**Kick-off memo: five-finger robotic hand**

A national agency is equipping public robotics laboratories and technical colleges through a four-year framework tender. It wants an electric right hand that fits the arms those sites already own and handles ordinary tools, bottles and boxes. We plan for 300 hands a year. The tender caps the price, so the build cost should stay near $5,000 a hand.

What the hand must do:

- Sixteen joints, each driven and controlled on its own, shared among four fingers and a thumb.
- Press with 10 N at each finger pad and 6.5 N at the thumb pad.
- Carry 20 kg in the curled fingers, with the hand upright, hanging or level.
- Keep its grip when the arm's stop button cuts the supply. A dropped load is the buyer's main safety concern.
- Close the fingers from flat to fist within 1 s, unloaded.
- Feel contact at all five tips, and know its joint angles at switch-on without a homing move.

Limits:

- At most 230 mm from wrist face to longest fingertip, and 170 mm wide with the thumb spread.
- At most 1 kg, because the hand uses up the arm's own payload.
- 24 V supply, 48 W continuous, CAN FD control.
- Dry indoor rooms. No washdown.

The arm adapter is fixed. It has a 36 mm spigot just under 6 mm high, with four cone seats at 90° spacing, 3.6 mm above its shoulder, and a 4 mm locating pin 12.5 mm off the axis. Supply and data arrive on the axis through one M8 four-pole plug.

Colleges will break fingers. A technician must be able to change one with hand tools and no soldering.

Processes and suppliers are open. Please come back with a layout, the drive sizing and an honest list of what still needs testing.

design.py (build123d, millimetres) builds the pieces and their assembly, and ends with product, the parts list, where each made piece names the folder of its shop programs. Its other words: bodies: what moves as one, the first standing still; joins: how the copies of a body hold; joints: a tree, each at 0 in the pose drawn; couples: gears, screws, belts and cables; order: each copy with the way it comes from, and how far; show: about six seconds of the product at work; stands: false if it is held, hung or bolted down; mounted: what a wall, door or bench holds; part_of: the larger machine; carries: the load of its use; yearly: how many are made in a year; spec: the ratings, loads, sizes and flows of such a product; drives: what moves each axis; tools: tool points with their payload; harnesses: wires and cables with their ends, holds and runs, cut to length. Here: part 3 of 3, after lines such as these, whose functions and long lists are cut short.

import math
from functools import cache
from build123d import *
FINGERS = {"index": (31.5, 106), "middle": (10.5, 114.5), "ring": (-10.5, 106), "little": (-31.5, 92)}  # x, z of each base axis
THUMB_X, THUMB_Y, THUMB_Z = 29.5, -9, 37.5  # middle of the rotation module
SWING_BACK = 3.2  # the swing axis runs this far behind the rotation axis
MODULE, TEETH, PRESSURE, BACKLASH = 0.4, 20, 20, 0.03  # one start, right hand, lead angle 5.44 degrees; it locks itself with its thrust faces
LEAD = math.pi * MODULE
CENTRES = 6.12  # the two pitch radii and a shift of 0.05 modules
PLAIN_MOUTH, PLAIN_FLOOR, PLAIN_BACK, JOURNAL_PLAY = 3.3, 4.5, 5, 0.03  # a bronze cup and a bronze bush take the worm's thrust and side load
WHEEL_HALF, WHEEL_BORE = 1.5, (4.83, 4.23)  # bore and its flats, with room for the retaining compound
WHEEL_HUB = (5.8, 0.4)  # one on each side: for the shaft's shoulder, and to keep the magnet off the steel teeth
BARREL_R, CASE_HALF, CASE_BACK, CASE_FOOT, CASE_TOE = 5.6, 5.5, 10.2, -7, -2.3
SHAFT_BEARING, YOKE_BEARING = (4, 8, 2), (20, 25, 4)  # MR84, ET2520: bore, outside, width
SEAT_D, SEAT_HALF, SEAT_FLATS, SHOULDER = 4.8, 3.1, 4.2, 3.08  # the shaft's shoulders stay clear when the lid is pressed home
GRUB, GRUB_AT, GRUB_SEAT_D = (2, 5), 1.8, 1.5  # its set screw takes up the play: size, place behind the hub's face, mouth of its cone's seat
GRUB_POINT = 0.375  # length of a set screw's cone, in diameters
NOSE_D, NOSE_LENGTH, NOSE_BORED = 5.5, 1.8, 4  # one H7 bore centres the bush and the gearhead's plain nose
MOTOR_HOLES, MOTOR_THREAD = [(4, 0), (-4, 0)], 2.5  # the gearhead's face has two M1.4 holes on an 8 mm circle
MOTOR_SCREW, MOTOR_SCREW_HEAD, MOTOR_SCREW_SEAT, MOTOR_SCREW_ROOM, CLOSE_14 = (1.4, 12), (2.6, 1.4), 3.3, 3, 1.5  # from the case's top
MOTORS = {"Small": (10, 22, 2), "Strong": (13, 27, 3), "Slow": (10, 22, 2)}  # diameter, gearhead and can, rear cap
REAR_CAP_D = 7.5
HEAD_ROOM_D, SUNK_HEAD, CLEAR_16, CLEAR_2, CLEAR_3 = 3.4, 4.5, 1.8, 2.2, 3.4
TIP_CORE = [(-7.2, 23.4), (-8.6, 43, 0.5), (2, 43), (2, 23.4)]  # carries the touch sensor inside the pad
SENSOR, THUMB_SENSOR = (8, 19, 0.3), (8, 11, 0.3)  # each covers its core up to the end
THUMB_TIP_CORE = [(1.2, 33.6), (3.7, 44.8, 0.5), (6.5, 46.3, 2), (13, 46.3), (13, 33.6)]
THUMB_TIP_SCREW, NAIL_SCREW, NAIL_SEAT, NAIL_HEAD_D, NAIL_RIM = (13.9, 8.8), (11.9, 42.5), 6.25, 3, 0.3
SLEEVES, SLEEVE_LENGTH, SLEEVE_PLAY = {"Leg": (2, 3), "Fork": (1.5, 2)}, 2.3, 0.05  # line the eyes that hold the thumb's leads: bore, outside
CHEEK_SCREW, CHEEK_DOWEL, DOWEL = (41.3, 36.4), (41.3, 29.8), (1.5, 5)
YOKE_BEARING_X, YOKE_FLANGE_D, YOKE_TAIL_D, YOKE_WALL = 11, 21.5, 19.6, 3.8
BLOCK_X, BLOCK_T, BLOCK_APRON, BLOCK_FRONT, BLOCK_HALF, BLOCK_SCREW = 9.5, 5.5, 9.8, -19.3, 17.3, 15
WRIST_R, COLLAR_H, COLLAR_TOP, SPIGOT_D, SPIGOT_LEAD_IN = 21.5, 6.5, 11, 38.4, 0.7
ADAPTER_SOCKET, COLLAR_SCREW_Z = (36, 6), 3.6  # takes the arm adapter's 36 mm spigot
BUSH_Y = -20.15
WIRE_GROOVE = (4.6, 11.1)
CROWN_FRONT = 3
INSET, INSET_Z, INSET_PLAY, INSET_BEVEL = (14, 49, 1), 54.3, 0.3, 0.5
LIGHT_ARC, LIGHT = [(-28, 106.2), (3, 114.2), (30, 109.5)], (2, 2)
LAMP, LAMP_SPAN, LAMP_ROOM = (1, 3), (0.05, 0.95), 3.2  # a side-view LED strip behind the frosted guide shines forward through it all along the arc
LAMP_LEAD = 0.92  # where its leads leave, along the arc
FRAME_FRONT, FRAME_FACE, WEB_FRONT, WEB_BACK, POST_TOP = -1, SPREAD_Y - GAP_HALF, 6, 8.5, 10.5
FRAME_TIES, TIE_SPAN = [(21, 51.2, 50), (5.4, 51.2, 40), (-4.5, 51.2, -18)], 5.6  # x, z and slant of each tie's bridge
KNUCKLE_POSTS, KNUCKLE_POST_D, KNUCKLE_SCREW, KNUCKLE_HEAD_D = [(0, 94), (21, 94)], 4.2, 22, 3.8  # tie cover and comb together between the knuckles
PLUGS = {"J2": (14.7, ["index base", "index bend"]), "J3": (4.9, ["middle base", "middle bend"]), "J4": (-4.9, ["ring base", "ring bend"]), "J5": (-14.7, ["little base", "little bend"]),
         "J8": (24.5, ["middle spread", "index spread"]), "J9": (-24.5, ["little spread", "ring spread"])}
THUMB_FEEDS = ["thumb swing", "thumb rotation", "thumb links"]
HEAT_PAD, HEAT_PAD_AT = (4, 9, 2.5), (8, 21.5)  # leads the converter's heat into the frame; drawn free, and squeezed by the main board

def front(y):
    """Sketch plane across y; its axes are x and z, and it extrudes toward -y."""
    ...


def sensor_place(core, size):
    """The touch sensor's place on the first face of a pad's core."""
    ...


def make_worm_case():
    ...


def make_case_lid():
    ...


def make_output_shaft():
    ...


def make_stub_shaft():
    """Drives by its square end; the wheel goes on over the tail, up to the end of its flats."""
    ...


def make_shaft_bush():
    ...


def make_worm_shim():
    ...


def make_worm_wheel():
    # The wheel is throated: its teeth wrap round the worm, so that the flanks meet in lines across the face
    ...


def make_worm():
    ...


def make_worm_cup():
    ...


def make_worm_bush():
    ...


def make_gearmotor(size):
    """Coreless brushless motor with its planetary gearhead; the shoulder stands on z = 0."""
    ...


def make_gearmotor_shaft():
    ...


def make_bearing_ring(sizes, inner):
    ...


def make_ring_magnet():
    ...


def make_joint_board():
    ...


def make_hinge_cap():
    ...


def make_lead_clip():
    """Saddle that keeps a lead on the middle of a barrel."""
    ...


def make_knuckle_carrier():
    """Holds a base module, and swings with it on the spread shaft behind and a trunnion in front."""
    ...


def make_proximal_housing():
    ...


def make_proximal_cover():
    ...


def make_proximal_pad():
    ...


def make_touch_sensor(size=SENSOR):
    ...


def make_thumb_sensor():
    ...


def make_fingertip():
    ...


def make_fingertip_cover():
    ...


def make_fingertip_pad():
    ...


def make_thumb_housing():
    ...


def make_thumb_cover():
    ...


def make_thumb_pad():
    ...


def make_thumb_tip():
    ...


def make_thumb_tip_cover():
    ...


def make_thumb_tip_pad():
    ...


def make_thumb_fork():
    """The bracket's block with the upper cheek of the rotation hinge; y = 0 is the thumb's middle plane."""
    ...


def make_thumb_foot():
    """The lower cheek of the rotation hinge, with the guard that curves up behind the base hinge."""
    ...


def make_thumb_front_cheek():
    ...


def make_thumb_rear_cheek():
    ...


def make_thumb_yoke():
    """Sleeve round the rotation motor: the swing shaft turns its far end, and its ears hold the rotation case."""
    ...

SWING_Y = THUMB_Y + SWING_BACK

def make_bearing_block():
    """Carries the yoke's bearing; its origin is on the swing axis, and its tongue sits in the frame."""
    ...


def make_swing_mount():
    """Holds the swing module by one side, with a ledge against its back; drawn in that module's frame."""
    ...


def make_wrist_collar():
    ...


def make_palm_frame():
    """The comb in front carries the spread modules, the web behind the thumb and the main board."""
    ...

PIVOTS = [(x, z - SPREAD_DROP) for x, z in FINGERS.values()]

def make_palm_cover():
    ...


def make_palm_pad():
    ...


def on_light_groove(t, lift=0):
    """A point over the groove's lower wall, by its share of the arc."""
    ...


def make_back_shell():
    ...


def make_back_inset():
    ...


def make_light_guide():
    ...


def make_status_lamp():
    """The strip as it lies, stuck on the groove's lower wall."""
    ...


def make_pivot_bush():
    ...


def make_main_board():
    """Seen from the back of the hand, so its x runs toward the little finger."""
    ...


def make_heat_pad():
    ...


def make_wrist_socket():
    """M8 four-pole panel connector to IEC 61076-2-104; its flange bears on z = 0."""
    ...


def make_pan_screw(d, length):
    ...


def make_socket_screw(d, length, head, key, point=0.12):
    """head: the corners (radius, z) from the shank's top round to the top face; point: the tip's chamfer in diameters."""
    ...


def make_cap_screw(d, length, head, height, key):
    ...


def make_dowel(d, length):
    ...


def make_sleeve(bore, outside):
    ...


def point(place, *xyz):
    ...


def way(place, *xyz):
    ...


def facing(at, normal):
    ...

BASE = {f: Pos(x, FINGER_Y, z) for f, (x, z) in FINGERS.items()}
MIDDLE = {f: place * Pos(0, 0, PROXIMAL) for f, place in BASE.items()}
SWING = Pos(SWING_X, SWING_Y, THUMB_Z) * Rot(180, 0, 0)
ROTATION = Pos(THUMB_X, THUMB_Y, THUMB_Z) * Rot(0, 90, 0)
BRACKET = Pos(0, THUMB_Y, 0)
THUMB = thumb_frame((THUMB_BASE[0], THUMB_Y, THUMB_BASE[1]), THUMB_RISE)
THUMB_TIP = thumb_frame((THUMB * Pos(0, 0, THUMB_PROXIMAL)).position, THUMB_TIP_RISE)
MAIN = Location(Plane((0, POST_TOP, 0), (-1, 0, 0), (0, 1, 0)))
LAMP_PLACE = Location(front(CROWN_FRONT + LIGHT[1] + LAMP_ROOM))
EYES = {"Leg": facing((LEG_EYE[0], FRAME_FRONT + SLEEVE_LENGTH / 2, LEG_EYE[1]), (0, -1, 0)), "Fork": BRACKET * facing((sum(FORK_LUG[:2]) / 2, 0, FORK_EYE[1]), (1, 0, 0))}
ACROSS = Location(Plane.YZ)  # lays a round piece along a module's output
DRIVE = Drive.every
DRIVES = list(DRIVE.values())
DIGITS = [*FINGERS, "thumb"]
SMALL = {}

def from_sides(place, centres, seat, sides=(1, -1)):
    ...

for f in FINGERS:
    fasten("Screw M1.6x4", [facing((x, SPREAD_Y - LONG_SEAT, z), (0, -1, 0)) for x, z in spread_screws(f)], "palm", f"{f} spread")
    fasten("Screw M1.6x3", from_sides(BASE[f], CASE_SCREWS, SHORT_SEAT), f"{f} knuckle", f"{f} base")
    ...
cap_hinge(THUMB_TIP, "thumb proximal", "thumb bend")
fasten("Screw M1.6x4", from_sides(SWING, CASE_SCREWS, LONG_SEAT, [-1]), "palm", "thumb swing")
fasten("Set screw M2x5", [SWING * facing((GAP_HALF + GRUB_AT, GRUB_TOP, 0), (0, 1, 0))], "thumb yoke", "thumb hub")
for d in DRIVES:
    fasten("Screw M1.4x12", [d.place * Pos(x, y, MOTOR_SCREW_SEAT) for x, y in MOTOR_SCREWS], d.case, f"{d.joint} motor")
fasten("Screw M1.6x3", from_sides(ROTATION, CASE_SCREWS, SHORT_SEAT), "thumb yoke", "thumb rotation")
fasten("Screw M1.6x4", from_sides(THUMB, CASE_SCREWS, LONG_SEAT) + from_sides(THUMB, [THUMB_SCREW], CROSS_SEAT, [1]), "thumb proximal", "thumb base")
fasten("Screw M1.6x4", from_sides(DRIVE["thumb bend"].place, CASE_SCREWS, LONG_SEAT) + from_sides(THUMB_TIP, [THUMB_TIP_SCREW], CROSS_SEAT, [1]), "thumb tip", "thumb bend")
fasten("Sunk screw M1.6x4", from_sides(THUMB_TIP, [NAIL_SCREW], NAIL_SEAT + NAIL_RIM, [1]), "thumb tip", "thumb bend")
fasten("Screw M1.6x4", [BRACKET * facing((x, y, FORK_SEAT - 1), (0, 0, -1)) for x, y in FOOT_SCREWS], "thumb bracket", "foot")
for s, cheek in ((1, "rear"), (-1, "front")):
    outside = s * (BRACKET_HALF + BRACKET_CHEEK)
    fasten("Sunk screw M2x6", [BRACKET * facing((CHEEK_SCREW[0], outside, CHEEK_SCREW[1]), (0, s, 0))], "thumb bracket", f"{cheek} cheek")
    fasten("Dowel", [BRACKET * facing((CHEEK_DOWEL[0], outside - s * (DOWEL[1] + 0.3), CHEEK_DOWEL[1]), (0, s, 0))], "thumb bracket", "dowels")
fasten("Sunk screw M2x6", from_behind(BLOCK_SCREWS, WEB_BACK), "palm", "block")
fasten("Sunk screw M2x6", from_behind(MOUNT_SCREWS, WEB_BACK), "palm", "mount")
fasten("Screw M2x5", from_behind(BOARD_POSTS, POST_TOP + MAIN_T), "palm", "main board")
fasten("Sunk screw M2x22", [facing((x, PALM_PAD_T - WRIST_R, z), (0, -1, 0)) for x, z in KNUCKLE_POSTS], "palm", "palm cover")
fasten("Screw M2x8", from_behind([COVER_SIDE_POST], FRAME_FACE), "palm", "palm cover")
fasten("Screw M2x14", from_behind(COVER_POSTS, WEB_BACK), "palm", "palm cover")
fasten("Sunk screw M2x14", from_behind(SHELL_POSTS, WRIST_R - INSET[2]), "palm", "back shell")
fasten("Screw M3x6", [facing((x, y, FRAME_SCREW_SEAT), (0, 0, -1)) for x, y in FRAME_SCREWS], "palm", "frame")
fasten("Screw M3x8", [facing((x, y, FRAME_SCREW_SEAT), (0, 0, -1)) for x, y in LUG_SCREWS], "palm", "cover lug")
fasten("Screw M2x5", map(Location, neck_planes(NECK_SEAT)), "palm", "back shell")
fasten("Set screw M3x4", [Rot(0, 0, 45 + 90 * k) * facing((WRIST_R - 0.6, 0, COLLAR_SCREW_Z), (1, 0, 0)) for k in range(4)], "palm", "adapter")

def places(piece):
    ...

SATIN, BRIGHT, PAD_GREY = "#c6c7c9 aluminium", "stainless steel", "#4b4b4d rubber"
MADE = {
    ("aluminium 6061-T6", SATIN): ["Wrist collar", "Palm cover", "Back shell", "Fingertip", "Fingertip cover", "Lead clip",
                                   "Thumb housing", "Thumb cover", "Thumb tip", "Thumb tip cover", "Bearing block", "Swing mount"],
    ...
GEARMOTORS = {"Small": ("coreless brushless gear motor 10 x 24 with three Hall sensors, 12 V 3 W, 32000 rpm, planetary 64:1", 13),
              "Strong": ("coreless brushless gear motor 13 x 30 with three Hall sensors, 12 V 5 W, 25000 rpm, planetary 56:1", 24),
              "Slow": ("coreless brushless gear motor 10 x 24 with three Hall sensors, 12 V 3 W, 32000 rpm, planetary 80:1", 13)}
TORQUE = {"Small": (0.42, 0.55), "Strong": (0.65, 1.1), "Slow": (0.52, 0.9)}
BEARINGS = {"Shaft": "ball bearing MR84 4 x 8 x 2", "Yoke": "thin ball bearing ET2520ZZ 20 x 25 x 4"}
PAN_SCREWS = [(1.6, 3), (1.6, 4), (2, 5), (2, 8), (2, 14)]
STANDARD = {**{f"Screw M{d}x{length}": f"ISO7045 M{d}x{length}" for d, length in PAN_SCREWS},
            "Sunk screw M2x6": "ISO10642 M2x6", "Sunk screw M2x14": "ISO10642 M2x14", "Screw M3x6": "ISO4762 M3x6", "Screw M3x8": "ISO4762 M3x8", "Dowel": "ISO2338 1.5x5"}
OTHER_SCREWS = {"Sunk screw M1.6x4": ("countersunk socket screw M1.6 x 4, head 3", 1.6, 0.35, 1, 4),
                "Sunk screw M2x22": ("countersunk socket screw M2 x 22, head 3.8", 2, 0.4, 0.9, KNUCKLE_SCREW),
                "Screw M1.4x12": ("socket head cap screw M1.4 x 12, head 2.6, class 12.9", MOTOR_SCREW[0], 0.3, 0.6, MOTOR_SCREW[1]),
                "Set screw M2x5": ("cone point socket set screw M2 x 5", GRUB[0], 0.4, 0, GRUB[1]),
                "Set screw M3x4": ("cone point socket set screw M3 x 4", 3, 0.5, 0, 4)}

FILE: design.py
def piece_list():
    pieces = {name: {"folder": name.lower().replace(" ", "_"), "material": material, "finish": finish} for (material, finish), names in MADE.items() for name in names}
    pieces |= {name: {"bought": standard} for name, standard in STANDARD.items()}
    for name, (standard, d, pitch, start, length) in OTHER_SCREWS.items():
        pieces[name] = {"bought": standard, "material": "steel", "finish": "steel", "threads": [{"male": True, "d": d, "pitch": pitch, "from": [0, 0, -start], "to": [0, 0, -length]}]}
    face_holes = [{"male": False, "d": MOTOR_SCREW[0], "pitch": 0.3, "from": [x, y, 0], "to": [x, y, -MOTOR_THREAD]} for x, y in MOTOR_HOLES]
    for size, (name, grams) in GEARMOTORS.items():
        pieces[f"{size} gearmotor"] = {"bought": name, "material": "stainless steel 304", "finish": BRIGHT, "grams": grams - 0.5, "threads": face_holes}
        pieces[f"{size} gearmotor shaft"] = {"bought": name, "material": "steel", "finish": "steel", "grams": 0.5}
    for use, name in BEARINGS.items():
        for race in ("inner", "outer"):
            pieces[f"{use} bearing {race}"] = {"bought": name, "material": "steel", "finish": "steel"}
    for eye, (bore, outside) in SLEEVES.items():
        pieces[f"{eye} sleeve"] = {"bought": f"silicone sleeving {bore} x {outside}, cut {SLEEVE_LENGTH} long", "material": "silicone", "finish": "black rubber"}
    pieces["Ring magnet"] = {"bought": "diametric NdFeB encoder ring 8 x 4.85 x 1", "finish": "nickel", "grams": 0.24}
    pieces["Worm shim"] = {"bought": "precision shim ring 3 x 5.5, chosen from 0.05 to 0.35 thick in steps of 0.01", "material": "steel", "finish": "steel"}
    for name, (width, length, _) in (("Touch sensor", SENSOR), ("Thumb sensor", THUMB_SENSOR)):
        pieces[name] = {"bought": f"film force sensor {width} x {length}, 20 N, 3.3 V, with leads", "material": "PET", "finish": "#b8792a plastic", "grams": 0.1}
    pieces["Heat pad"] = {"bought": "soft thermal gap pad 6 W/mK, 4 x 9 x 2.5, self-adhesive", "material": "silicone", "finish": "grey rubber"}
    pieces["Status lamp"] = {"bought": "self-adhesive side-view LED strip 3 x 53, nine cyan LEDs, 9 V 15 mA, with leads", "finish": "clear", "grams": 0.2}
    pieces["Wrist socket"] = {"bought": "M8 4-pole panel connector 30 V 4 A, with leads", "material": "brass", "finish": "nickel", "grams": 4,
                              "threads": [{"male": True, "d": 8, "pitch": 0.5, "from": [0, 0, 0], "to": [0, 0, 5]}]}
    return pieces


def link_list():
    links = {"palm": [],
             "thumb yoke": ["Thumb yoke-1", "Yoke bearing inner-1"],
             "thumb bracket": ["Thumb fork-1", "Thumb foot-1", "Thumb front cheek-1", "Thumb rear cheek-1", "Fork sleeve-1"],
             "thumb proximal": ["Thumb housing-1", "Thumb cover-1", "Thumb pad-1"],
             "thumb tip": ["Thumb tip-1", "Thumb tip cover-1", "Thumb tip pad-1", "Thumb sensor-1", "Lead clip-5"]}
    for n, f in enumerate(FINGERS, 1):
        links[f"{f} knuckle"] = [f"Knuckle carrier-{n}"]
        links[f"{f} proximal"] = [f"{piece}-{n}" for piece in ("Proximal housing", "Proximal cover", "Proximal pad", "Lead clip")]
        links[f"{f} tip"] = [f"{piece}-{n}" for piece in ("Fingertip", "Fingertip cover", "Fingertip pad", "Touch sensor")]
    for d in DRIVES:
        links[d.case] += [*map(d.copy, ("Worm case", "Case lid", "Joint board", "Worm cup", "Worm bush", "Worm shim")), d.stator, *(rings[0] for rings in d.bearings)]
        links[d.output] += [d.axle, *map(d.copy, ("Worm wheel", "Ring magnet")), *(inner for rings in d.bearings for inner in rings[1:])]
        links[f"{d.joint} worm"] = [d.copy("Worm"), d.rotor]
    for piece, copies in SMALL.items():
        for n, (_, link, _) in enumerate(copies, 1):
            links[link].append(f"{piece}-{n}")
    return links


def joint_list():
    joints = []
    for d in DRIVES:
        on, moves = (d.output, d.case) if d.rides else (d.case, d.output)
        joints.append({"name": d.joint, "type": "hinge", "on": on, "moves": moves, "at": point(d.place, 0, 0, 0), "axis": way(d.place, -1 if d.rides else d.sense, 0, 0), "range": d.limits})
        joints.append({"name": f"{d.joint} worm", "type": "hinge", "on": d.case, "moves": f"{d.joint} worm", "at": point(d.worm, 0, 0, 0), "axis": way(d.place, 0, 0, 1)})
    return joints


def join_list():
    # Pads and sleeves take primer and silicone adhesive; bearings, cups, shaft bushes, wheels and magnets take retaining compound.
    # A worm's bush and shim are only shut in by the gearhead's nose: they and the worm come out when the gearmotor is unscrewed.
    # Lids are sorted to their cases by size, and are pressed in wet with the same compound.
    # The palm pad lies on adhesive film, and peels back to bare the two screws between the knuckles.
    joins = [["Palm pad-1", "Palm cover-1", "glue"], ["Light guide-1", "Back shell-1", "glue"], ["Status lamp-1", "Back shell-1", "glue"],
             ["Back inset-1", "Back shell-1", "glue"],  # adhesive film that peels off to bare the shell's screws
             ["Thumb pad-1", "Thumb housing-1", "glue"], ["Thumb tip pad-1", "Thumb tip-1", "glue"], ["Thumb sensor-1", "Thumb tip-1", "glue"],
             ["Heat pad-1", "Palm frame-1", "glue"], ["Leg sleeve-1", "Palm frame-1", "glue"], ["Fork sleeve-1", "Thumb fork-1", "glue"],
             ["Yoke bearing outer-1", "Bearing block-1", "glue"], ["Yoke bearing inner-1", "Thumb yoke-1", "glue"]]
    joins += [[f"Dowel-{n}", "Thumb foot-1", "press"] for n in (1, 2)]
    # The two shafts of the thumb's bracket have no cap screws: their flats go into the sockets wet with retaining compound, which fills the play
    joins += [[DRIVE[joint].axle, f"Thumb {cheek}-1", "glue"] for joint, cheeks in (("thumb rotation", ("fork", "foot")), ("thumb base", ("front cheek", "rear cheek"))) for cheek in cheeks]
    for n in range(1, len(FINGERS) + 1):
        joins += [[f"Proximal pad-{n}", f"Proximal housing-{n}", "glue"], [f"Fingertip pad-{n}", f"Fingertip-{n}", "glue"],
                  [f"Touch sensor-{n}", f"Fingertip-{n}", "glue"], [f"Pivot bush-{n}", "Palm cover-1", "glue"]]
    joins += [[f"Lead clip-{n}", DRIVE[f"{digit} bend"].copy("Worm case"), "glue"] for n, digit in enumerate(DIGITS, 1)]
    for d in DRIVES:
        case, lid = d.copy("Worm case"), d.copy("Case lid")
        joins += [[d.copy("Joint board"), case, "glue"],  # epoxy, with the board against the groove's floor and one of its walls
                  [lid, case, "press"], [d.copy("Worm wheel"), d.axle, "glue"], [d.copy("Ring magnet"), d.axle, "glue"], [d.copy("Worm cup"), case, "glue"],
                  [d.bearings[0][0], case, "glue"], [d.bearings[1][0], lid, "glue"]]
    return joins


def put(copies, place=Location(), toward=None, travel=25):
    step = {"put": [copies] if isinstance(copies, str) else copies}
    return step | ({"from": way(place, *toward), "travel": travel} if toward else {})


def built(name, steps, *approach):
    """A group that is built aside and then put in."""
    return [{"group": name, "steps": steps}, put(f"@{name}", *approach)]


def fix(*purposes, travel=16):
    return [put(f"{piece}-{n}", place, (0, 0, 1), travel) for purpose in purposes for piece, copies in SMALL.items() for n, (place, _, use) in enumerate(copies, 1) if use == purpose]


RIGHT, LEFT, BEHIND, AHEAD, ABOVE, BELOW = (1, 0, 0), (-1, 0, 0), (0, 1, 0), (0, -1, 0), (0, 0, 1), (0, 0, -1)


def module_steps(d, before_motor=()):
    at, name, rings = d.place, d.joint, d.bearings
    wheel = built(f"{name} wheel", [put(d.axle), put(d.copy("Worm wheel"), at, LEFT if d.one_end > 0 else RIGHT, 12), put(d.copy("Ring magnet"), at, RIGHT, 10)], at, RIGHT, 17)
    lid = built(f"{name} lid", [put(d.copy("Case lid")), put(rings[1], at, LEFT, 5)], at, RIGHT, 8)
    # The wheel's throat can't pass the worm sideways, so the wheel goes in first and the worm is screwed into mesh.
    # The pair is first tried dry with a slip lid and marking blue, to choose the wheel's grade.
    # The worm's end play is tried by rocking the output with the gearmotor screwed on, and the shim changed if need be.
    worm = put(d.copy("Worm"), at, BELOW, 14) | {"lead": LEAD, "at": point(d.worm, 0, 0, 0)}
    return [put(d.copy("Worm case")), put(d.copy("Worm cup"), at, BELOW, 14), put(rings[0], at, RIGHT, 14), *wheel, *lid, worm,
            put(d.copy("Worm bush"), at, BELOW, 6), put(d.copy("Worm shim"), at, BELOW, 4), *before_motor, put([d.stator, d.rotor], at, BELOW, 18), *fix(f"{name} motor"),
            put(d.copy("Joint board"), at, BELOW, 35)]


def module(joint, *approach):
    return built(f"{joint} module", module_steps(DRIVE[joint]), *approach)


def finger_steps(n, f):
    at = BASE[f]
    knuckle = module_steps(DRIVE[f"{f} base"], [put(f"Knuckle carrier-{n}", at, BELOW), *fix(f"{f} base")])
    return [*module(f"{f} bend"), put(f"Lead clip-{n}", at, AHEAD), put(f"Fingertip-{n}", at, RIGHT), put(f"Touch sensor-{n}", at, AHEAD),
            put(f"Fingertip cover-{n}", at, LEFT), *fix(f"{f} tip cover"), put(f"Fingertip pad-{n}", at, AHEAD), put(f"Proximal housing-{n}", at, RIGHT),
            *built(f"{f} base module", knuckle, at, LEFT), put(f"Proximal cover-{n}", at, LEFT),
            *fix(f"{f} bend", f"{f} bend caps", f"{f} bend cap screws", f"{f} base caps", f"{f} base cap screws"), put(f"Proximal pad-{n}", at, AHEAD)]


def thumb_steps():
    links = [*module("thumb bend"), put("Lead clip-5", THUMB_TIP, AHEAD), put("Thumb tip-1", THUMB, LEFT), put("Thumb sensor-1", THUMB_TIP, AHEAD),
             put("Thumb tip cover-1", THUMB, RIGHT), *fix("thumb bend"), put("Thumb tip pad-1", THUMB_TIP, AHEAD), put("Thumb housing-1", THUMB, LEFT),
             *module("thumb base", THUMB, RIGHT), put("Thumb cover-1", THUMB, RIGHT), *fix("thumb base", "thumb bend caps", "thumb bend cap screws"), put("Thumb pad-1", THUMB, AHEAD)]
    return [*module("thumb rotation", BRACKET, RIGHT, 45), *fix("thumb rotation"), {"put": ["Thumb fork-1"], "path": [[0, 0, 3], [25, 0, 0]]},
            put("Fork sleeve-1", BRACKET, RIGHT, 12), put("Thumb foot-1", BRACKET, BELOW), *fix("foot", "dowels"),
            put("Thumb rear cheek-1", BRACKET, BEHIND), *fix("rear cheek"), *built("thumb links", links, BRACKET, AHEAD),
            put("Thumb front cheek-1", BRACKET, AHEAD), *fix("front cheek")]


def order_list():
    at = Location()
    steps = [put("Palm frame-1"), put("Leg sleeve-1", at, AHEAD, 5),
             *built("block", [put("Bearing block-1"), put(["Yoke bearing outer-1", "Yoke bearing inner-1"], at, RIGHT)], at, AHEAD), *fix("block"),
             *built("swing drive", [*module("thumb swing"), put("Swing mount-1", at, LEFT), *fix("thumb swing")], at, AHEAD), *fix("mount"),
             put("Thumb yoke-1", at, RIGHT, 45), *fix("thumb hub"), *thumb_steps(),
             *built("wrist", [put("Wrist collar-1"), put("Wrist socket-1", at, BELOW), *fix("adapter")], at, BELOW), *fix("frame")]
    for f in FINGERS:
        steps += [*module(f"{f} spread", at, BEHIND), *fix(f"{f} spread")]
    for n, f in enumerate(FINGERS, 1):
        steps += [*built(f"{f} finger", finger_steps(n, f), at, AHEAD, 45), *fix(f"{f} hub", travel=20)]
    bushes = [f"Pivot bush-{n}" for n in range(1, len(FINGERS) + 1)]
    return steps + [put("Heat pad-1", at, BEHIND), put("Main board-1", at, BEHIND), *fix("main board"),
                    *built("palm cover", [put("Palm cover-1"), put(bushes, at, BEHIND)], at, AHEAD, 40), *fix("palm cover", "cover lug", travel=25), put("Palm pad-1", at, AHEAD, 40),
                    *built("back", [put("Back shell-1"), put("Status lamp-1", at, AHEAD), put("Light guide-1", at, AHEAD)], at, BEHIND), *fix("back shell"), put("Back inset-1", at, BEHIND)]


# Rails: 24 V, 2 A (3.1 A peak) from the arm through the wrist socket and a 3 A fuse; the arm's stop button cuts it, and the worms then hold the grip.
#   12 V, 4 A from the main board's converter, with 100 uF in reserve; each board makes its own 3.3 V, 30 mA (the main board 60 mA).
#   All five digits pressing at once (10 N a finger, 6.5 N on the thumb) draw 3.3 A. In fast moves under load the controller slows all joints alike to stay under 4 A.
# Feeds: each joint has its own fuse, contact (1 A) and wires; only the thumb's two links share one. No fuse is larger than its contact or its thinnest wire.
#   A finger's two feeds have their own plug (J2 to J5), so that it comes off with that plug and its set screw. Spread drives: J8, J9. Thumb: J6.
# Motors: each hangs by its motor lead on the DRV8311 (5 A) of its own joint board, which limits it to 0.55 A (small), 1 A (strong) or 0.72 A (slow),
#   and folds back to the rated current by a model of the winding's heat. Once a grip is tight the worms hold it. There are no brakes or fans.
# Encoders: three Hall sensors in each motor, through its lead, commutate it from standstill and count 0.05 degrees of the joint, 0.08 mm at a fingertip.
#   The count is stored when the supply fails, as the worms stand still; a TMAG5273 on each joint board checks it against the ring magnet on the output.
# Touch sensors: by their touch leads to the analogue input of each digit's last joint board. Status lamp: by its lead to J7.
# Every supply and motor wire is soldered to its joint board on the bench, while the module is bare; the links close over the wires afterwards.
BUS = (("+12V", "red"), ("BUS", "white"), ("GND", "black"))
# By the last word of a feed's name: the most that its drivers draw from the rail, which gives their peak torque; its fuse; its wire.
FEEDS = {"spread": (0.35, 0.5, "AWG32"), "base": (0.63, 0.8, "AWG30"), "bend": (0.35, 0.5, "AWG32"),
         "swing": (0.55, 0.8, "AWG30"), "rotation": (0.55, 0.8, "AWG30"), "links": (0.98, 1, "AWG28")}
PHASE_AMPS = {"Small": 0.42, "Strong": 0.59, "Slow": 0.42}  # in the motor, at rated torque
PHASES = {"U": "yellow", "V": "green", "W": "blue"}
HALLS = {"+3V3": "red", "HALL_A": "white", "HALL_B": "grey", "HALL_C": "violet", "GND": "black"}
WRIST_PINS = {"+24V": ("brown", 2), "CANH": ("white", 0.05), "GND": ("blue", 2), "CANL": ("black", 0.05)}  # pins 1 to 4, in the M8 socket's standard order
KNUCKLE_TAPE, BACK_TAPE = (4.4, 0.1, -32.7), (4.8, 11.6, -22)
KNUCKLE_LOOP = [(3.8, 10.3, 7), (-2.5, 9, 10), (-4.5, 2, 10), (-0.6, -1.4, 12.5)]
TAIL_TAPE = (2, -1.2, 17.3)
CLIP_MIDDLE = (0, -6.1, -2)


def frame_tie(k):
    x, z, angle = FRAME_TIES[k]
    return {"tie": "Palm frame-1", "at": [x, WEB_BACK + 1.2, z], "along": way(Rot(0, angle, 0), *ABOVE)}


# For each finger: its harness's hold in the palm, the free lengths before and behind it, and points toward the knuckle.
PALM_WAYS = {"index": (frame_tie(0), 10.5, 43, [[30, 7.5, 57], [34, 0, 61], [37, -9.5, 65]]),
             "middle": (frame_tie(1), 9, 49, [[12.5, 10, 59], [16, 7.5, 65], [18, 0, 69], [17, -9.5, 73]]),
             "ring": (frame_tie(2), 8.3, 50, [[-13.5, 8, 64], [-14.5, 0, 66], [-9, -8, 64], [-5.5, -12.5, 67]]),
             "little": ({"by": "tape", "on": DRIVE["little spread"].stator, "at": [-25.4, 14, 53.5], "along": LEFT}, 16.5, 46, [[-35, 10, 52], [-35, 0, 49.5], [-30, -8, 50], [-26.5, -12.5, 53]])}
# For each spread drive: the free length from its plug, and points on the way.
SPREAD_WAYS = {"index spread": (28, [[27.5, 13.5, 55], [32, 11, 63]]), "middle spread": (50, [[20, 14, 53], [11, 14, 61], [5.5, 8, 67], [4, 5.7, 72]]),
               "ring spread": (33, [[-21, 15.5, 50.5], [-14, 13.5, 57], [-11.3, 7.5, 64]]), "little spread": (18, [[-27.5, 12.5, 48.5], [-32, 8, 50]])}


def pads(d, ref, **words):
    return {"board": d.copy("Joint board"), "ref": ref, "out": way(d.place, 0, -0.35, 1 if ref == "J2" else -1), **words}


def bench_pads(d, ref):
    return pads(d, ref, after=d.copy("Joint board"))


def stuck(by, on, place, at, along, **words):
    return {"by": by, "on": on, "at": point(place, *at), "along": way(place, *along), **words}


def through(place, *points):
    return [point(place, *p) for p in points]


def feed_net(feed):
    return "12V_" + feed.upper().replace(" ", "_")


def bus_wire(net, size, colour, amps):
    return (f"AWG32 flex {colour}", 0.01) if net == "BUS" else (f"{size} flex {colour}", amps)


def feed_wires(feeds):
    """Three wires from a plug to each feed's board; at the main board, a supply starts behind its own fuse."""
    wires = []
    for n, feed in enumerate(feeds):
        amps, _, size = FEEDS[feed.split()[1]]
        for k, (net, colour) in enumerate(BUS, 1):
            wires.append([f"{feed_net(feed)}>{net}" if k == 1 else net, f"plug.{len(BUS) * n + k}", f"{feed}.{k}",
                          *bus_wire(net, size, "black" if feed == "thumb links" else colour, amps)])
    return wires


def plug(ref):
    return {"board": "Main board-1", "ref": ref, "after": "Main board-1", "keyed": "each reaches only its own socket"}


def touch_wires():
    return [["TOUCH", "sensor.1", "board.4", "AWG36 flex black", 0.001], ["GND", "sensor.2", "board.3", "AWG36 flex black", 0.001]]


def sensor_end(copy, place, core, size):
    # The leads start on the sensor's short solder tail, which is not drawn
    place = place * sensor_place(core, size)
    return {"on": copy, "by": "lead", "at": point(place, 0, -size[1] / 2 - 0.6, -0.6), "out": way(place, 0, -1, -0.2), "row": way(place, *RIGHT), "pitch": 0.6}


def clip_hold(n, d):
    return {"by": f"Lead clip-{n}", "at": point(d.place, *CLIP_MIDDLE), "along": way(d.place, 0, -0.25, 1)}


def eye_hold(eye):
    # The wires are threaded through the sleeve, which is then filled with silicone
    return {"by": f"{eye} sleeve-1", "at": point(EYES[eye], 0, 0, 0), "along": way(EYES[eye], *ABOVE)}


def motor_lead(d):
    _, length, cap = MOTORS[d.size]
    z = CASE_FOOT - length - cap / 2
    motor = {"on": d.stator, "by": "lead", "at": point(d.place, -0.28 * REAR_CAP_D / 2, CENTRES - 0.96 * REAR_CAP_D / 2, z), "out": way(d.place, -0.28, -0.96, 0),
             "row": way(d.place, 0.96, -0.28, 0), "pitch": 0.45}
    cores = [(net, f"AWG32 flex {colour}", PHASE_AMPS[d.size]) for net, colour in PHASES.items()] + [(net, f"AWG36 flex {colour}", 0.01) for net, colour in HALLS.items()]
    return {"name": f"{d.joint} motor lead", "after": d.copy("Joint board"), "ends": {"motor": motor, "board": pads(d, "J3")},
            "runs": [["motor", 14 if d.size == "Strong" else 7.5, point(d.place, -1.9, d.board_y - 0.4, z + 0.3), point(d.place, -2.6, d.board_y - 1.5, z + 2.5), "board"]],
            "wires": [[net, f"board.{k}", f"motor.{k}", size, amps] for k, (net, size, amps) in enumerate(cores, 1)]}


def finger_touch_lead(n, f):
    d = DRIVE[f"{f} bend"]
    return {"name": f"{f} touch lead", "after": f"Touch sensor-{n}", "ends": {"sensor": sensor_end(f"Touch sensor-{n}", d.place, TIP_CORE, SENSOR), "board": pads(d, "J2")}, "holds": {"clip": clip_hold(n, d)},
            "runs": [["sensor", 29, *through(d.place, (0, -3.5, 18), (0, -0.5, 13), (0, -3, 7), (0, -6.4, 2.8)), "clip", 11, point(d.place, -1.2, -3.7, -6.8), "board"]],
            "wires": touch_wires()}


def finger_harness(n, f):
    # Polyimide tape holds the wires to the motors, where a tie has no room.
    base, bend, ref = DRIVE[f"{f} base"], DRIVE[f"{f} bend"], f"J{n + 1}"
    hold, to_hold, to_knuckle, points = PALM_WAYS[f]
    bench = {"after": base.copy("Joint board")}
    return {"name": f"{f} harness", "after": bend.copy("Joint board"), "ends": {"plug": plug(ref), base.joint: bench_pads(base, "J1"), bend.joint: bench_pads(bend, "J1")},
            "holds": {"palm": hold | {"after": "Main board-1"}, "motor": stuck("tape", base.stator, BASE[f], KNUCKLE_TAPE, ABOVE, **bench),
                      "back": stuck("tape", base.stator, BASE[f], BACK_TAPE, ABOVE, **bench),
                      "slot": {"by": f"Knuckle carrier-{n}", "at": point(BASE[f], *WIRE_GROOVE, 0), "along": ABOVE, **bench},
                      "tail": stuck("tape", bend.stator, BASE[f], TAIL_TAPE, (0.15, 0.1, 1))},
            "runs": [["plug", to_hold, "palm", to_knuckle, *points, "motor", 18, point(BASE[f], 7.3, 6, -28), "back", 22.2, "slot",
                      37, *through(BASE[f], *KNUCKLE_LOOP), "tail", 6.3, bend.joint], ["motor", 9, base.joint]],
            "wires": feed_wires(PLUGS[ref][1])}


def spread_harness(ref):
    """Soldered to its two modules on the bench."""
    joints = PLUGS[ref][1]
    boards = {d.joint: bench_pads(d, "J1") for d in DRIVES if d.joint in joints}
    return {"name": f"spread harness {ref}", "after": next(iter(boards.values()))["after"], "ends": {"plug": plug(ref), **boards},
            "runs": [["plug", SPREAD_WAYS[joint][0], *SPREAD_WAYS[joint][1], joint] for joint in joints], "wires": feed_wires(joints)}


def thumb_harnesses():
    swing, rotation, base, bend = (DRIVE[f"thumb {joint}"] for joint in ("swing", "rotation", "base", "bend"))
    hand, closed = Location(), {"after": "Thumb front cheek-1"}
    holds = {"branch": {"at": [-22, 6.5, 22], "along": [0.1, -0.9, -0.4]}, "leg": eye_hold("Leg"),
             "mount": stuck("tape", "Swing mount-1", hand, (-20.6, 3.5, 36), ABOVE, after="Swing mount-1"),
             "yoke": {"tie": "Thumb yoke-1", "at": [-3.5, -12.6, 32.9], "along": [0.7, 0.7, 0.15]},
             "journal": stuck("glue", rotation.copy("Joint board"), ROTATION, (-2.3, -0.9, -8.8), ABOVE), "fork": eye_hold("Fork")}
    return [{"name": "thumb harness", "after": swing.copy("Joint board"),
             "ends": {"plug": plug("J6") | {"fitted_in_place": True}, swing.joint: bench_pads(swing, "J2") | {"out": [0, 0.8, -0.6]},
                      rotation.joint: bench_pads(rotation, "J1"), "thumb links": bench_pads(base, "J2")},
             "holds": {name: closed | hold for name, hold in holds.items()},
             "runs": [["plug", 10, "branch", 11, "leg", 36, [-15.5, -9, 20], [-9, -15.5, 29.5], "yoke", 28, [2, -11, 37], [12, -11, 39.5], "journal",
                       18, [23.5, -10, 45.5], "fork", 25, *through(THUMB, (1, -7.3, 1.5), (2, -3.8, 6.8)), "thumb links"],
                      ["yoke", 10, rotation.joint], ["branch", 19, [-20.5, 1.5, 25], "mount", 16.5, [-19, 1, 44.5], swing.joint]],
             "wires": feed_wires(THUMB_FEEDS)},
            {"name": "thumb tip lead", "after": bend.copy("Joint board"), "ends": {"base": bench_pads(base, "J1"), "bend": bench_pads(bend, "J2")},
             "holds": {"motor": stuck("tape", base.stator, THUMB, (-2.6, -0.6, 32), ABOVE, after=base.copy("Joint board")), "clip": clip_hold(5, bend) | {"after": "Lead clip-5"}},
             "runs": [["base", 7, "motor", 28, *through(THUMB, (-2, 0.2, 38.5), (-1, 1, 42.5), (0, -3, 47.2), (0, -6, 51)), "clip", 11, point(bend.place, -1.2, -3.7, -6.8), "bend"]],
             "wires": [[net, f"base.{k}", f"bend.{k}", *bus_wire(net, "AWG30", "black", FEEDS["bend"][0])] for k, (net, _) in enumerate(BUS, 1)]},
            {"name": "thumb touch lead", "after": "Thumb sensor-1", "ends": {"sensor": sensor_end("Thumb sensor-1", THUMB_TIP, THUMB_TIP_CORE, THUMB_SENSOR), "board": pads(bend, "J1")},
             "runs": [["sensor", 9, point(THUMB_TIP, -1.2, 1.1, 29), "board"]], "wires": touch_wires()}]


def palm_leads():
    return [{"name": "wrist leads", "after": "Main board-1",
             "ends": {"socket": {"on": "Wrist socket-1", "by": "lead", "at": [0, 0, COLLAR_TOP], "out": ABOVE, "row": LEFT, "pitch": 1.4},
                      "board": {"board": "Main board-1", "ref": "J1", "out": AHEAD}},
             "runs": [["socket", 16, [0, 2, 18.5], "board"]],
             "wires": [[net, f"socket.{k}", f"board.{k}", f"AWG24 PTFE {colour}", amps] for k, (net, (colour, amps)) in enumerate(WRIST_PINS.items(), 1)]},
            {"name": "lamp lead", "after": "Palm pad-1",
             "ends": {"plug": {"board": "Main board-1", "ref": "J7"},
                      "lamp": {"on": "Status lamp-1", "by": "lead", "at": point(LAMP_PLACE * Pos(on_light_groove(LAMP_LEAD)), 0, 0, LAMP[1] / 2), "out": BELOW, "row": RIGHT, "pitch": 0.8}},
             "runs": [["plug", 105, [15.5, 16, 38], [13, 17, 50], [6, 17, 66], [0, 17, 82], [8, 16.5, 95], [20, 15.3, 101], [25, 10, 103.5], "lamp"]],
             "wires": [["LAMP", "plug.1", "lamp.1", "AWG32 flex red", 0.01], ["LAMP_LOW", "plug.2", "lamp.2", "AWG32 flex black", 0.01]]}]


def harness_list():
    fingers = [harness(n, f) for n, f in enumerate(FINGERS, 1) for harness in (finger_touch_lead, finger_harness)]
    return [*map(motor_lead, DRIVES), *fingers, *map(spread_harness, ("J8", "J9")), *thumb_harnesses(), *palm_leads()]


def grip(base, bend, fingers=FINGERS):
    return {f"{f} {joint}": angle for f in fingers for joint, angle in (("base", base), ("bend", bend))}


def fan(angle):
    return {f"{f} spread": angle * x / FINGERS["index"][0] for f, (x, _) in FINGERS.items()}


def thumb_pose(*angles):
    return dict(zip(("thumb swing", "thumb rotation", "thumb base", "thumb bend"), angles))


if __name__ == "__main__":
    case, lid, shaft, wheel, worm = make_worm_case(), make_case_lid(), make_output_shaft(), make_worm_wheel(), make_worm()

    small, strong, slow, motor_shaft = make_gearmotor("Small"), make_gearmotor("Strong"), make_gearmotor("Slow"), make_gearmotor_shaft()
    worm_cup, worm_bush, shim, stub_shaft, shaft_bush = make_worm_cup(), make_worm_bush(), make_worm_shim(), make_stub_shaft(), make_shaft_bush()
    shaft_outer, shaft_inner, yoke_outer, yoke_inner = (make_bearing_ring(b, inner) for b in (SHAFT_BEARING, YOKE_BEARING) for inner in (False, True))
    magnet, joint_board, cap, clip, bush, sensor = make_ring_magnet(), make_joint_board(), make_hinge_cap(), make_lead_clip(), make_pivot_bush(), make_touch_sensor()
    carrier, housing, cover, finger_pad = make_knuckle_carrier(), make_proximal_housing(), make_proximal_cover(), make_proximal_pad()
    tip, tip_cover, tip_pad = make_fingertip(), make_fingertip_cover(), make_fingertip_pad()
    pan = {size: make_pan_screw(*size) for size in PAN_SCREWS}
    sunk = {length: make_socket_screw(2, length, [(1, 1 - SUNK_HEAD / 2), (SUNK_HEAD / 2, 0)], 1.3) for length in (6, 14)}
    cap_screw = {length: make_cap_screw(3, length, 5.5, 3, 2.5) for length in (6, 8)}
    motor_screw = make_cap_screw(*MOTOR_SCREW, *MOTOR_SCREW_HEAD, 1.3)
    set_screw, hub_screw = make_socket_screw(3, 4, [(1.5, 0)], 1.5, GRUB_POINT), make_socket_screw(*GRUB, [(GRUB[0] / 2, 0)], 0.9, GRUB_POINT)
    knuckle_screw = make_socket_screw(2, KNUCKLE_SCREW, [(1, 1 - KNUCKLE_HEAD_D / 2), (KNUCKLE_HEAD_D / 2, 0)], 1.3)
    nail_screw = make_socket_screw(1.6, 4, [(0.8, -1), (NAIL_HEAD_D / 2, -NAIL_RIM), (NAIL_HEAD_D / 2, 0)], 0.9)
    dowel = make_dowel(*DOWEL)
    bearing_places = [d.place * ACROSS * Pos(0, 0, x) for d in DRIVES if not d.bushed for x in (-SEAT_HALF - SHAFT_BEARING[2], SEAT_HALF)]
    yoke_bearing = Pos(YOKE_BEARING_X, SWING_Y, THUMB_Z) * ACROSS
    assembly = Compound(children=[
        Location() * make_wrist_collar(),  # Wrist collar-1
        Pos(0, 0, ADAPTER_SOCKET[1]) * make_wrist_socket(),  # Wrist socket-1
        Location() * make_palm_frame(),  # Palm frame-1
        Location() * make_palm_cover(),  # Palm cover-1
        Location() * make_palm_pad(),  # Palm pad-1
        Location() * make_back_shell(),  # Back shell-1
        Location(front(WRIST_R)) * Pos(0, INSET_Z) * make_back_inset(),  # Back inset-1
        Location(front(CROWN_FRONT + LIGHT[1])) * make_light_guide(),  # Light guide-1
        LAMP_PLACE * make_status_lamp(),  # Status lamp-1
        Location(front(WEB_BACK)) * Pos(*HEAT_PAD_AT) * make_heat_pad(),  # Heat pad-1
        MAIN * make_main_board(),  # Main board-1
        *[facing((x, BUSH_Y, z), BEHIND) * bush for x, z in PIVOTS],  # Pivot bush
        *[d.place * case for d in DRIVES],  # Worm case
        *[d.place * ACROSS * Pos(0, 0, SEAT_HALF) * lid for d in DRIVES],  # Case lid
        *[d.shaft * shaft for d in DRIVES if not d.one_end],  # Output shaft
        *[d.shaft * Rot(0, 90 - 90 * d.one_end, 0) * stub_shaft for d in DRIVES if d.one_end],  # Stub shaft
        *[d.shaft * wheel for d in DRIVES],  # Worm wheel
        *[d.shaft * Pos(0, 0, WHEEL_HALF + WHEEL_HUB[1]) * magnet for d in DRIVES],  # Ring magnet
        *[d.worm * worm for d in DRIVES],  # Worm
        *[place * shaft_outer for place in bearing_places],  # Shaft bearing outer
        *[place * shaft_inner for place in bearing_places],  # Shaft bearing inner
        *[place * shaft_bush for d in DRIVES if d.bushed for place in from_sides(d.place, [(0, 0)], SEAT_HALF, (-1, 1))],  # Shaft bush
        *[d.worm * facing((0, 0, PLAIN_BACK), BELOW) * worm_cup for d in DRIVES],  # Worm cup
        *[d.worm * Pos(0, 0, -PLAIN_BACK) * worm_bush for d in DRIVES],  # Worm bush
        *[d.motor * Pos(0, 0, NOSE_LENGTH) * shim for d in DRIVES],  # Worm shim
        *[d.motor * small for d in DRIVES if d.size == "Small"],  # Small gearmotor
        *[d.motor_shaft * motor_shaft for d in DRIVES if d.size == "Small"],  # Small gearmotor shaft
        *[d.motor * strong for d in DRIVES if d.size == "Strong"],  # Strong gearmotor
        *[d.motor_shaft * motor_shaft for d in DRIVES if d.size == "Strong"],  # Strong gearmotor shaft
        *[d.motor * slow for d in DRIVES if d.size == "Slow"],  # Slow gearmotor
        *[d.motor_shaft * motor_shaft for d in DRIVES if d.size == "Slow"],  # Slow gearmotor shaft
        *[d.place * Location(front(d.board_y)) * joint_board for d in DRIVES],  # Joint board
        *[place * carrier for place in BASE.values()],  # Knuckle carrier
        *[place * housing for place in BASE.values()],  # Proximal housing
        *[place * cover for place in BASE.values()],  # Proximal cover
        *[place * finger_pad for place in BASE.values()],  # Proximal pad
        *[place * tip for place in MIDDLE.values()],  # Fingertip
        *[place * tip_cover for place in MIDDLE.values()],  # Fingertip cover
        *[place * tip_pad for place in MIDDLE.values()],  # Fingertip pad
        *[place * sensor_place(TIP_CORE, SENSOR) * sensor for place in MIDDLE.values()],  # Touch sensor
        *[DRIVE[f"{digit} bend"].place * clip for digit in DIGITS],  # Lead clip
        Pos(BLOCK_X, SWING_Y, THUMB_Z) * make_bearing_block(),  # Bearing block-1
        yoke_bearing * yoke_outer,  # Yoke bearing outer-1
        yoke_bearing * yoke_inner,  # Yoke bearing inner-1
        SWING * make_swing_mount(),  # Swing mount-1
        ROTATION * Pos(0, SWING_BACK, 0) * make_thumb_yoke(),  # Thumb yoke-1
        BRACKET * make_thumb_fork(),  # Thumb fork-1
        BRACKET * make_thumb_foot(),  # Thumb foot-1
        BRACKET * make_thumb_front_cheek(),  # Thumb front cheek-1
        BRACKET * make_thumb_rear_cheek(),  # Thumb rear cheek-1
        THUMB * make_thumb_housing(),  # Thumb housing-1
        THUMB * make_thumb_cover(),  # Thumb cover-1
        THUMB * make_thumb_pad(),  # Thumb pad-1
        THUMB_TIP * make_thumb_tip(),  # Thumb tip-1
        THUMB_TIP * make_thumb_tip_cover(),  # Thumb tip cover-1
        THUMB_TIP * make_thumb_tip_pad(),  # Thumb tip pad-1
        THUMB_TIP * sensor_place(THUMB_TIP_CORE, THUMB_SENSOR) * make_thumb_sensor(),  # Thumb sensor-1
        EYES["Leg"] * make_sleeve(*SLEEVES["Leg"]),  # Leg sleeve-1
        EYES["Fork"] * make_sleeve(*SLEEVES["Fork"]),  # Fork sleeve-1
        *[place * cap for place in places("Hinge cap")],  # Hinge cap
        *[place * pan[1.6, 3] for place in places("Screw M1.6x3")],  # Screw M1.6x3
        *[place * pan[1.6, 4] for place in places("Screw M1.6x4")],  # Screw M1.6x4
        *[place * motor_screw for place in places("Screw M1.4x12")],  # Screw M1.4x12
        *[place * pan[2, 5] for place in places("Screw M2x5")],  # Screw M2x5
        *[place * pan[2, 8] for place in places("Screw M2x8")],  # Screw M2x8
        *[place * pan[2, 14] for place in places("Screw M2x14")],  # Screw M2x14
        *[place * nail_screw for place in places("Sunk screw M1.6x4")],  # Sunk screw M1.6x4
        *[place * sunk[6] for place in places("Sunk screw M2x6")],  # Sunk screw M2x6
        *[place * sunk[14] for place in places("Sunk screw M2x14")],  # Sunk screw M2x14
        *[place * knuckle_screw for place in places("Sunk screw M2x22")],  # Sunk screw M2x22
        *[place * cap_screw[6] for place in places("Screw M3x6")],  # Screw M3x6
        *[place * cap_screw[8] for place in places("Screw M3x8")],  # Screw M3x8
        *[place * hub_screw for place in places("Set screw M2x5")],  # Set screw M2x5
        *[place * set_screw for place in places("Set screw M3x4")],  # Set screw M3x4
        *[place * dowel for place in places("Dowel")],  # Dowel
    ])

product = {
    "name": "Five-finger dexterous hand",
    "yearly": 300,
    "pieces": piece_list(),
    "bodies": link_list(),
    "joins": join_list(),
    "joints": joint_list(),
    "couples": [{"follows": f"{d.joint} worm", "drive": d.joint, "ratio": -TEETH * d.sense, "between": [d.copy("Worm"), d.copy("Worm wheel")]} for d in DRIVES],
    "drives": [{"joint": d.joint, "by": [d.stator, d.rotor], "rated": TORQUE[d.size][0], "peak": TORQUE[d.size][1], "speed": d.speed} for d in DRIVES],
    "tools": [*({"on": f"Fingertip pad-{n}", "at": point(MIDDLE[f], 0, -12, 40), "payload_kg": 1} for n, f in enumerate(FINGERS, 1)),  # the 10 N of a fingertip, given as a mass
              {"on": "Thumb tip pad-1", "at": point(THUMB_TIP, 0, 0, 42), "payload_kg": 0.66}],  # the thumb's 6.5 N likewise
    # 20 kg in the curled fingers pull on the knuckles: along the hand when it hangs, toward the palm side when it is level.
    "carries": [{"on": [f"{piece}-{n}" for n in range(1, len(FINGERS) + 1)], "newtons": 196, "way": list(toward)}
                for piece, toward in (("Proximal housing", ABOVE), ("Knuckle carrier", AHEAD), ("Proximal housing", BEHIND))],
    "harnesses": harness_list(),
    "order": order_list(),
    "show": [{"move": fan(9) | thumb_pose(6, 60, 0, 0), "seconds": 0.7},
             {"move": fan(0) | thumb_pose(32, 18, 0, 0), "seconds": 0.6},
             {"move": grip(52, 68, ["index"]) | thumb_pose(45, 18, 25, 28), "seconds": 0.9},
             {"move": grip(0, 0) | thumb_pose(70, 10, 0, 0), "seconds": 0.7},
             {"move": grip(80, 90), "seconds": 0.9},
             {"move": thumb_pose(78, 6, 42, 55), "seconds": 0.6},
             {"move": thumb_pose(70, 10, 0, 0), "seconds": 0.6},
             {"move": grip(0, 0) | thumb_pose(0, 0, 0, 0), "seconds": 1}],
    "stands": False,
    "mounted": ["Wrist collar-1"],
    "part_of": "robot arm",
    "spec": {"size": [154, None, 208], "grams": 888, "volts": 24, "watts": 48},
}
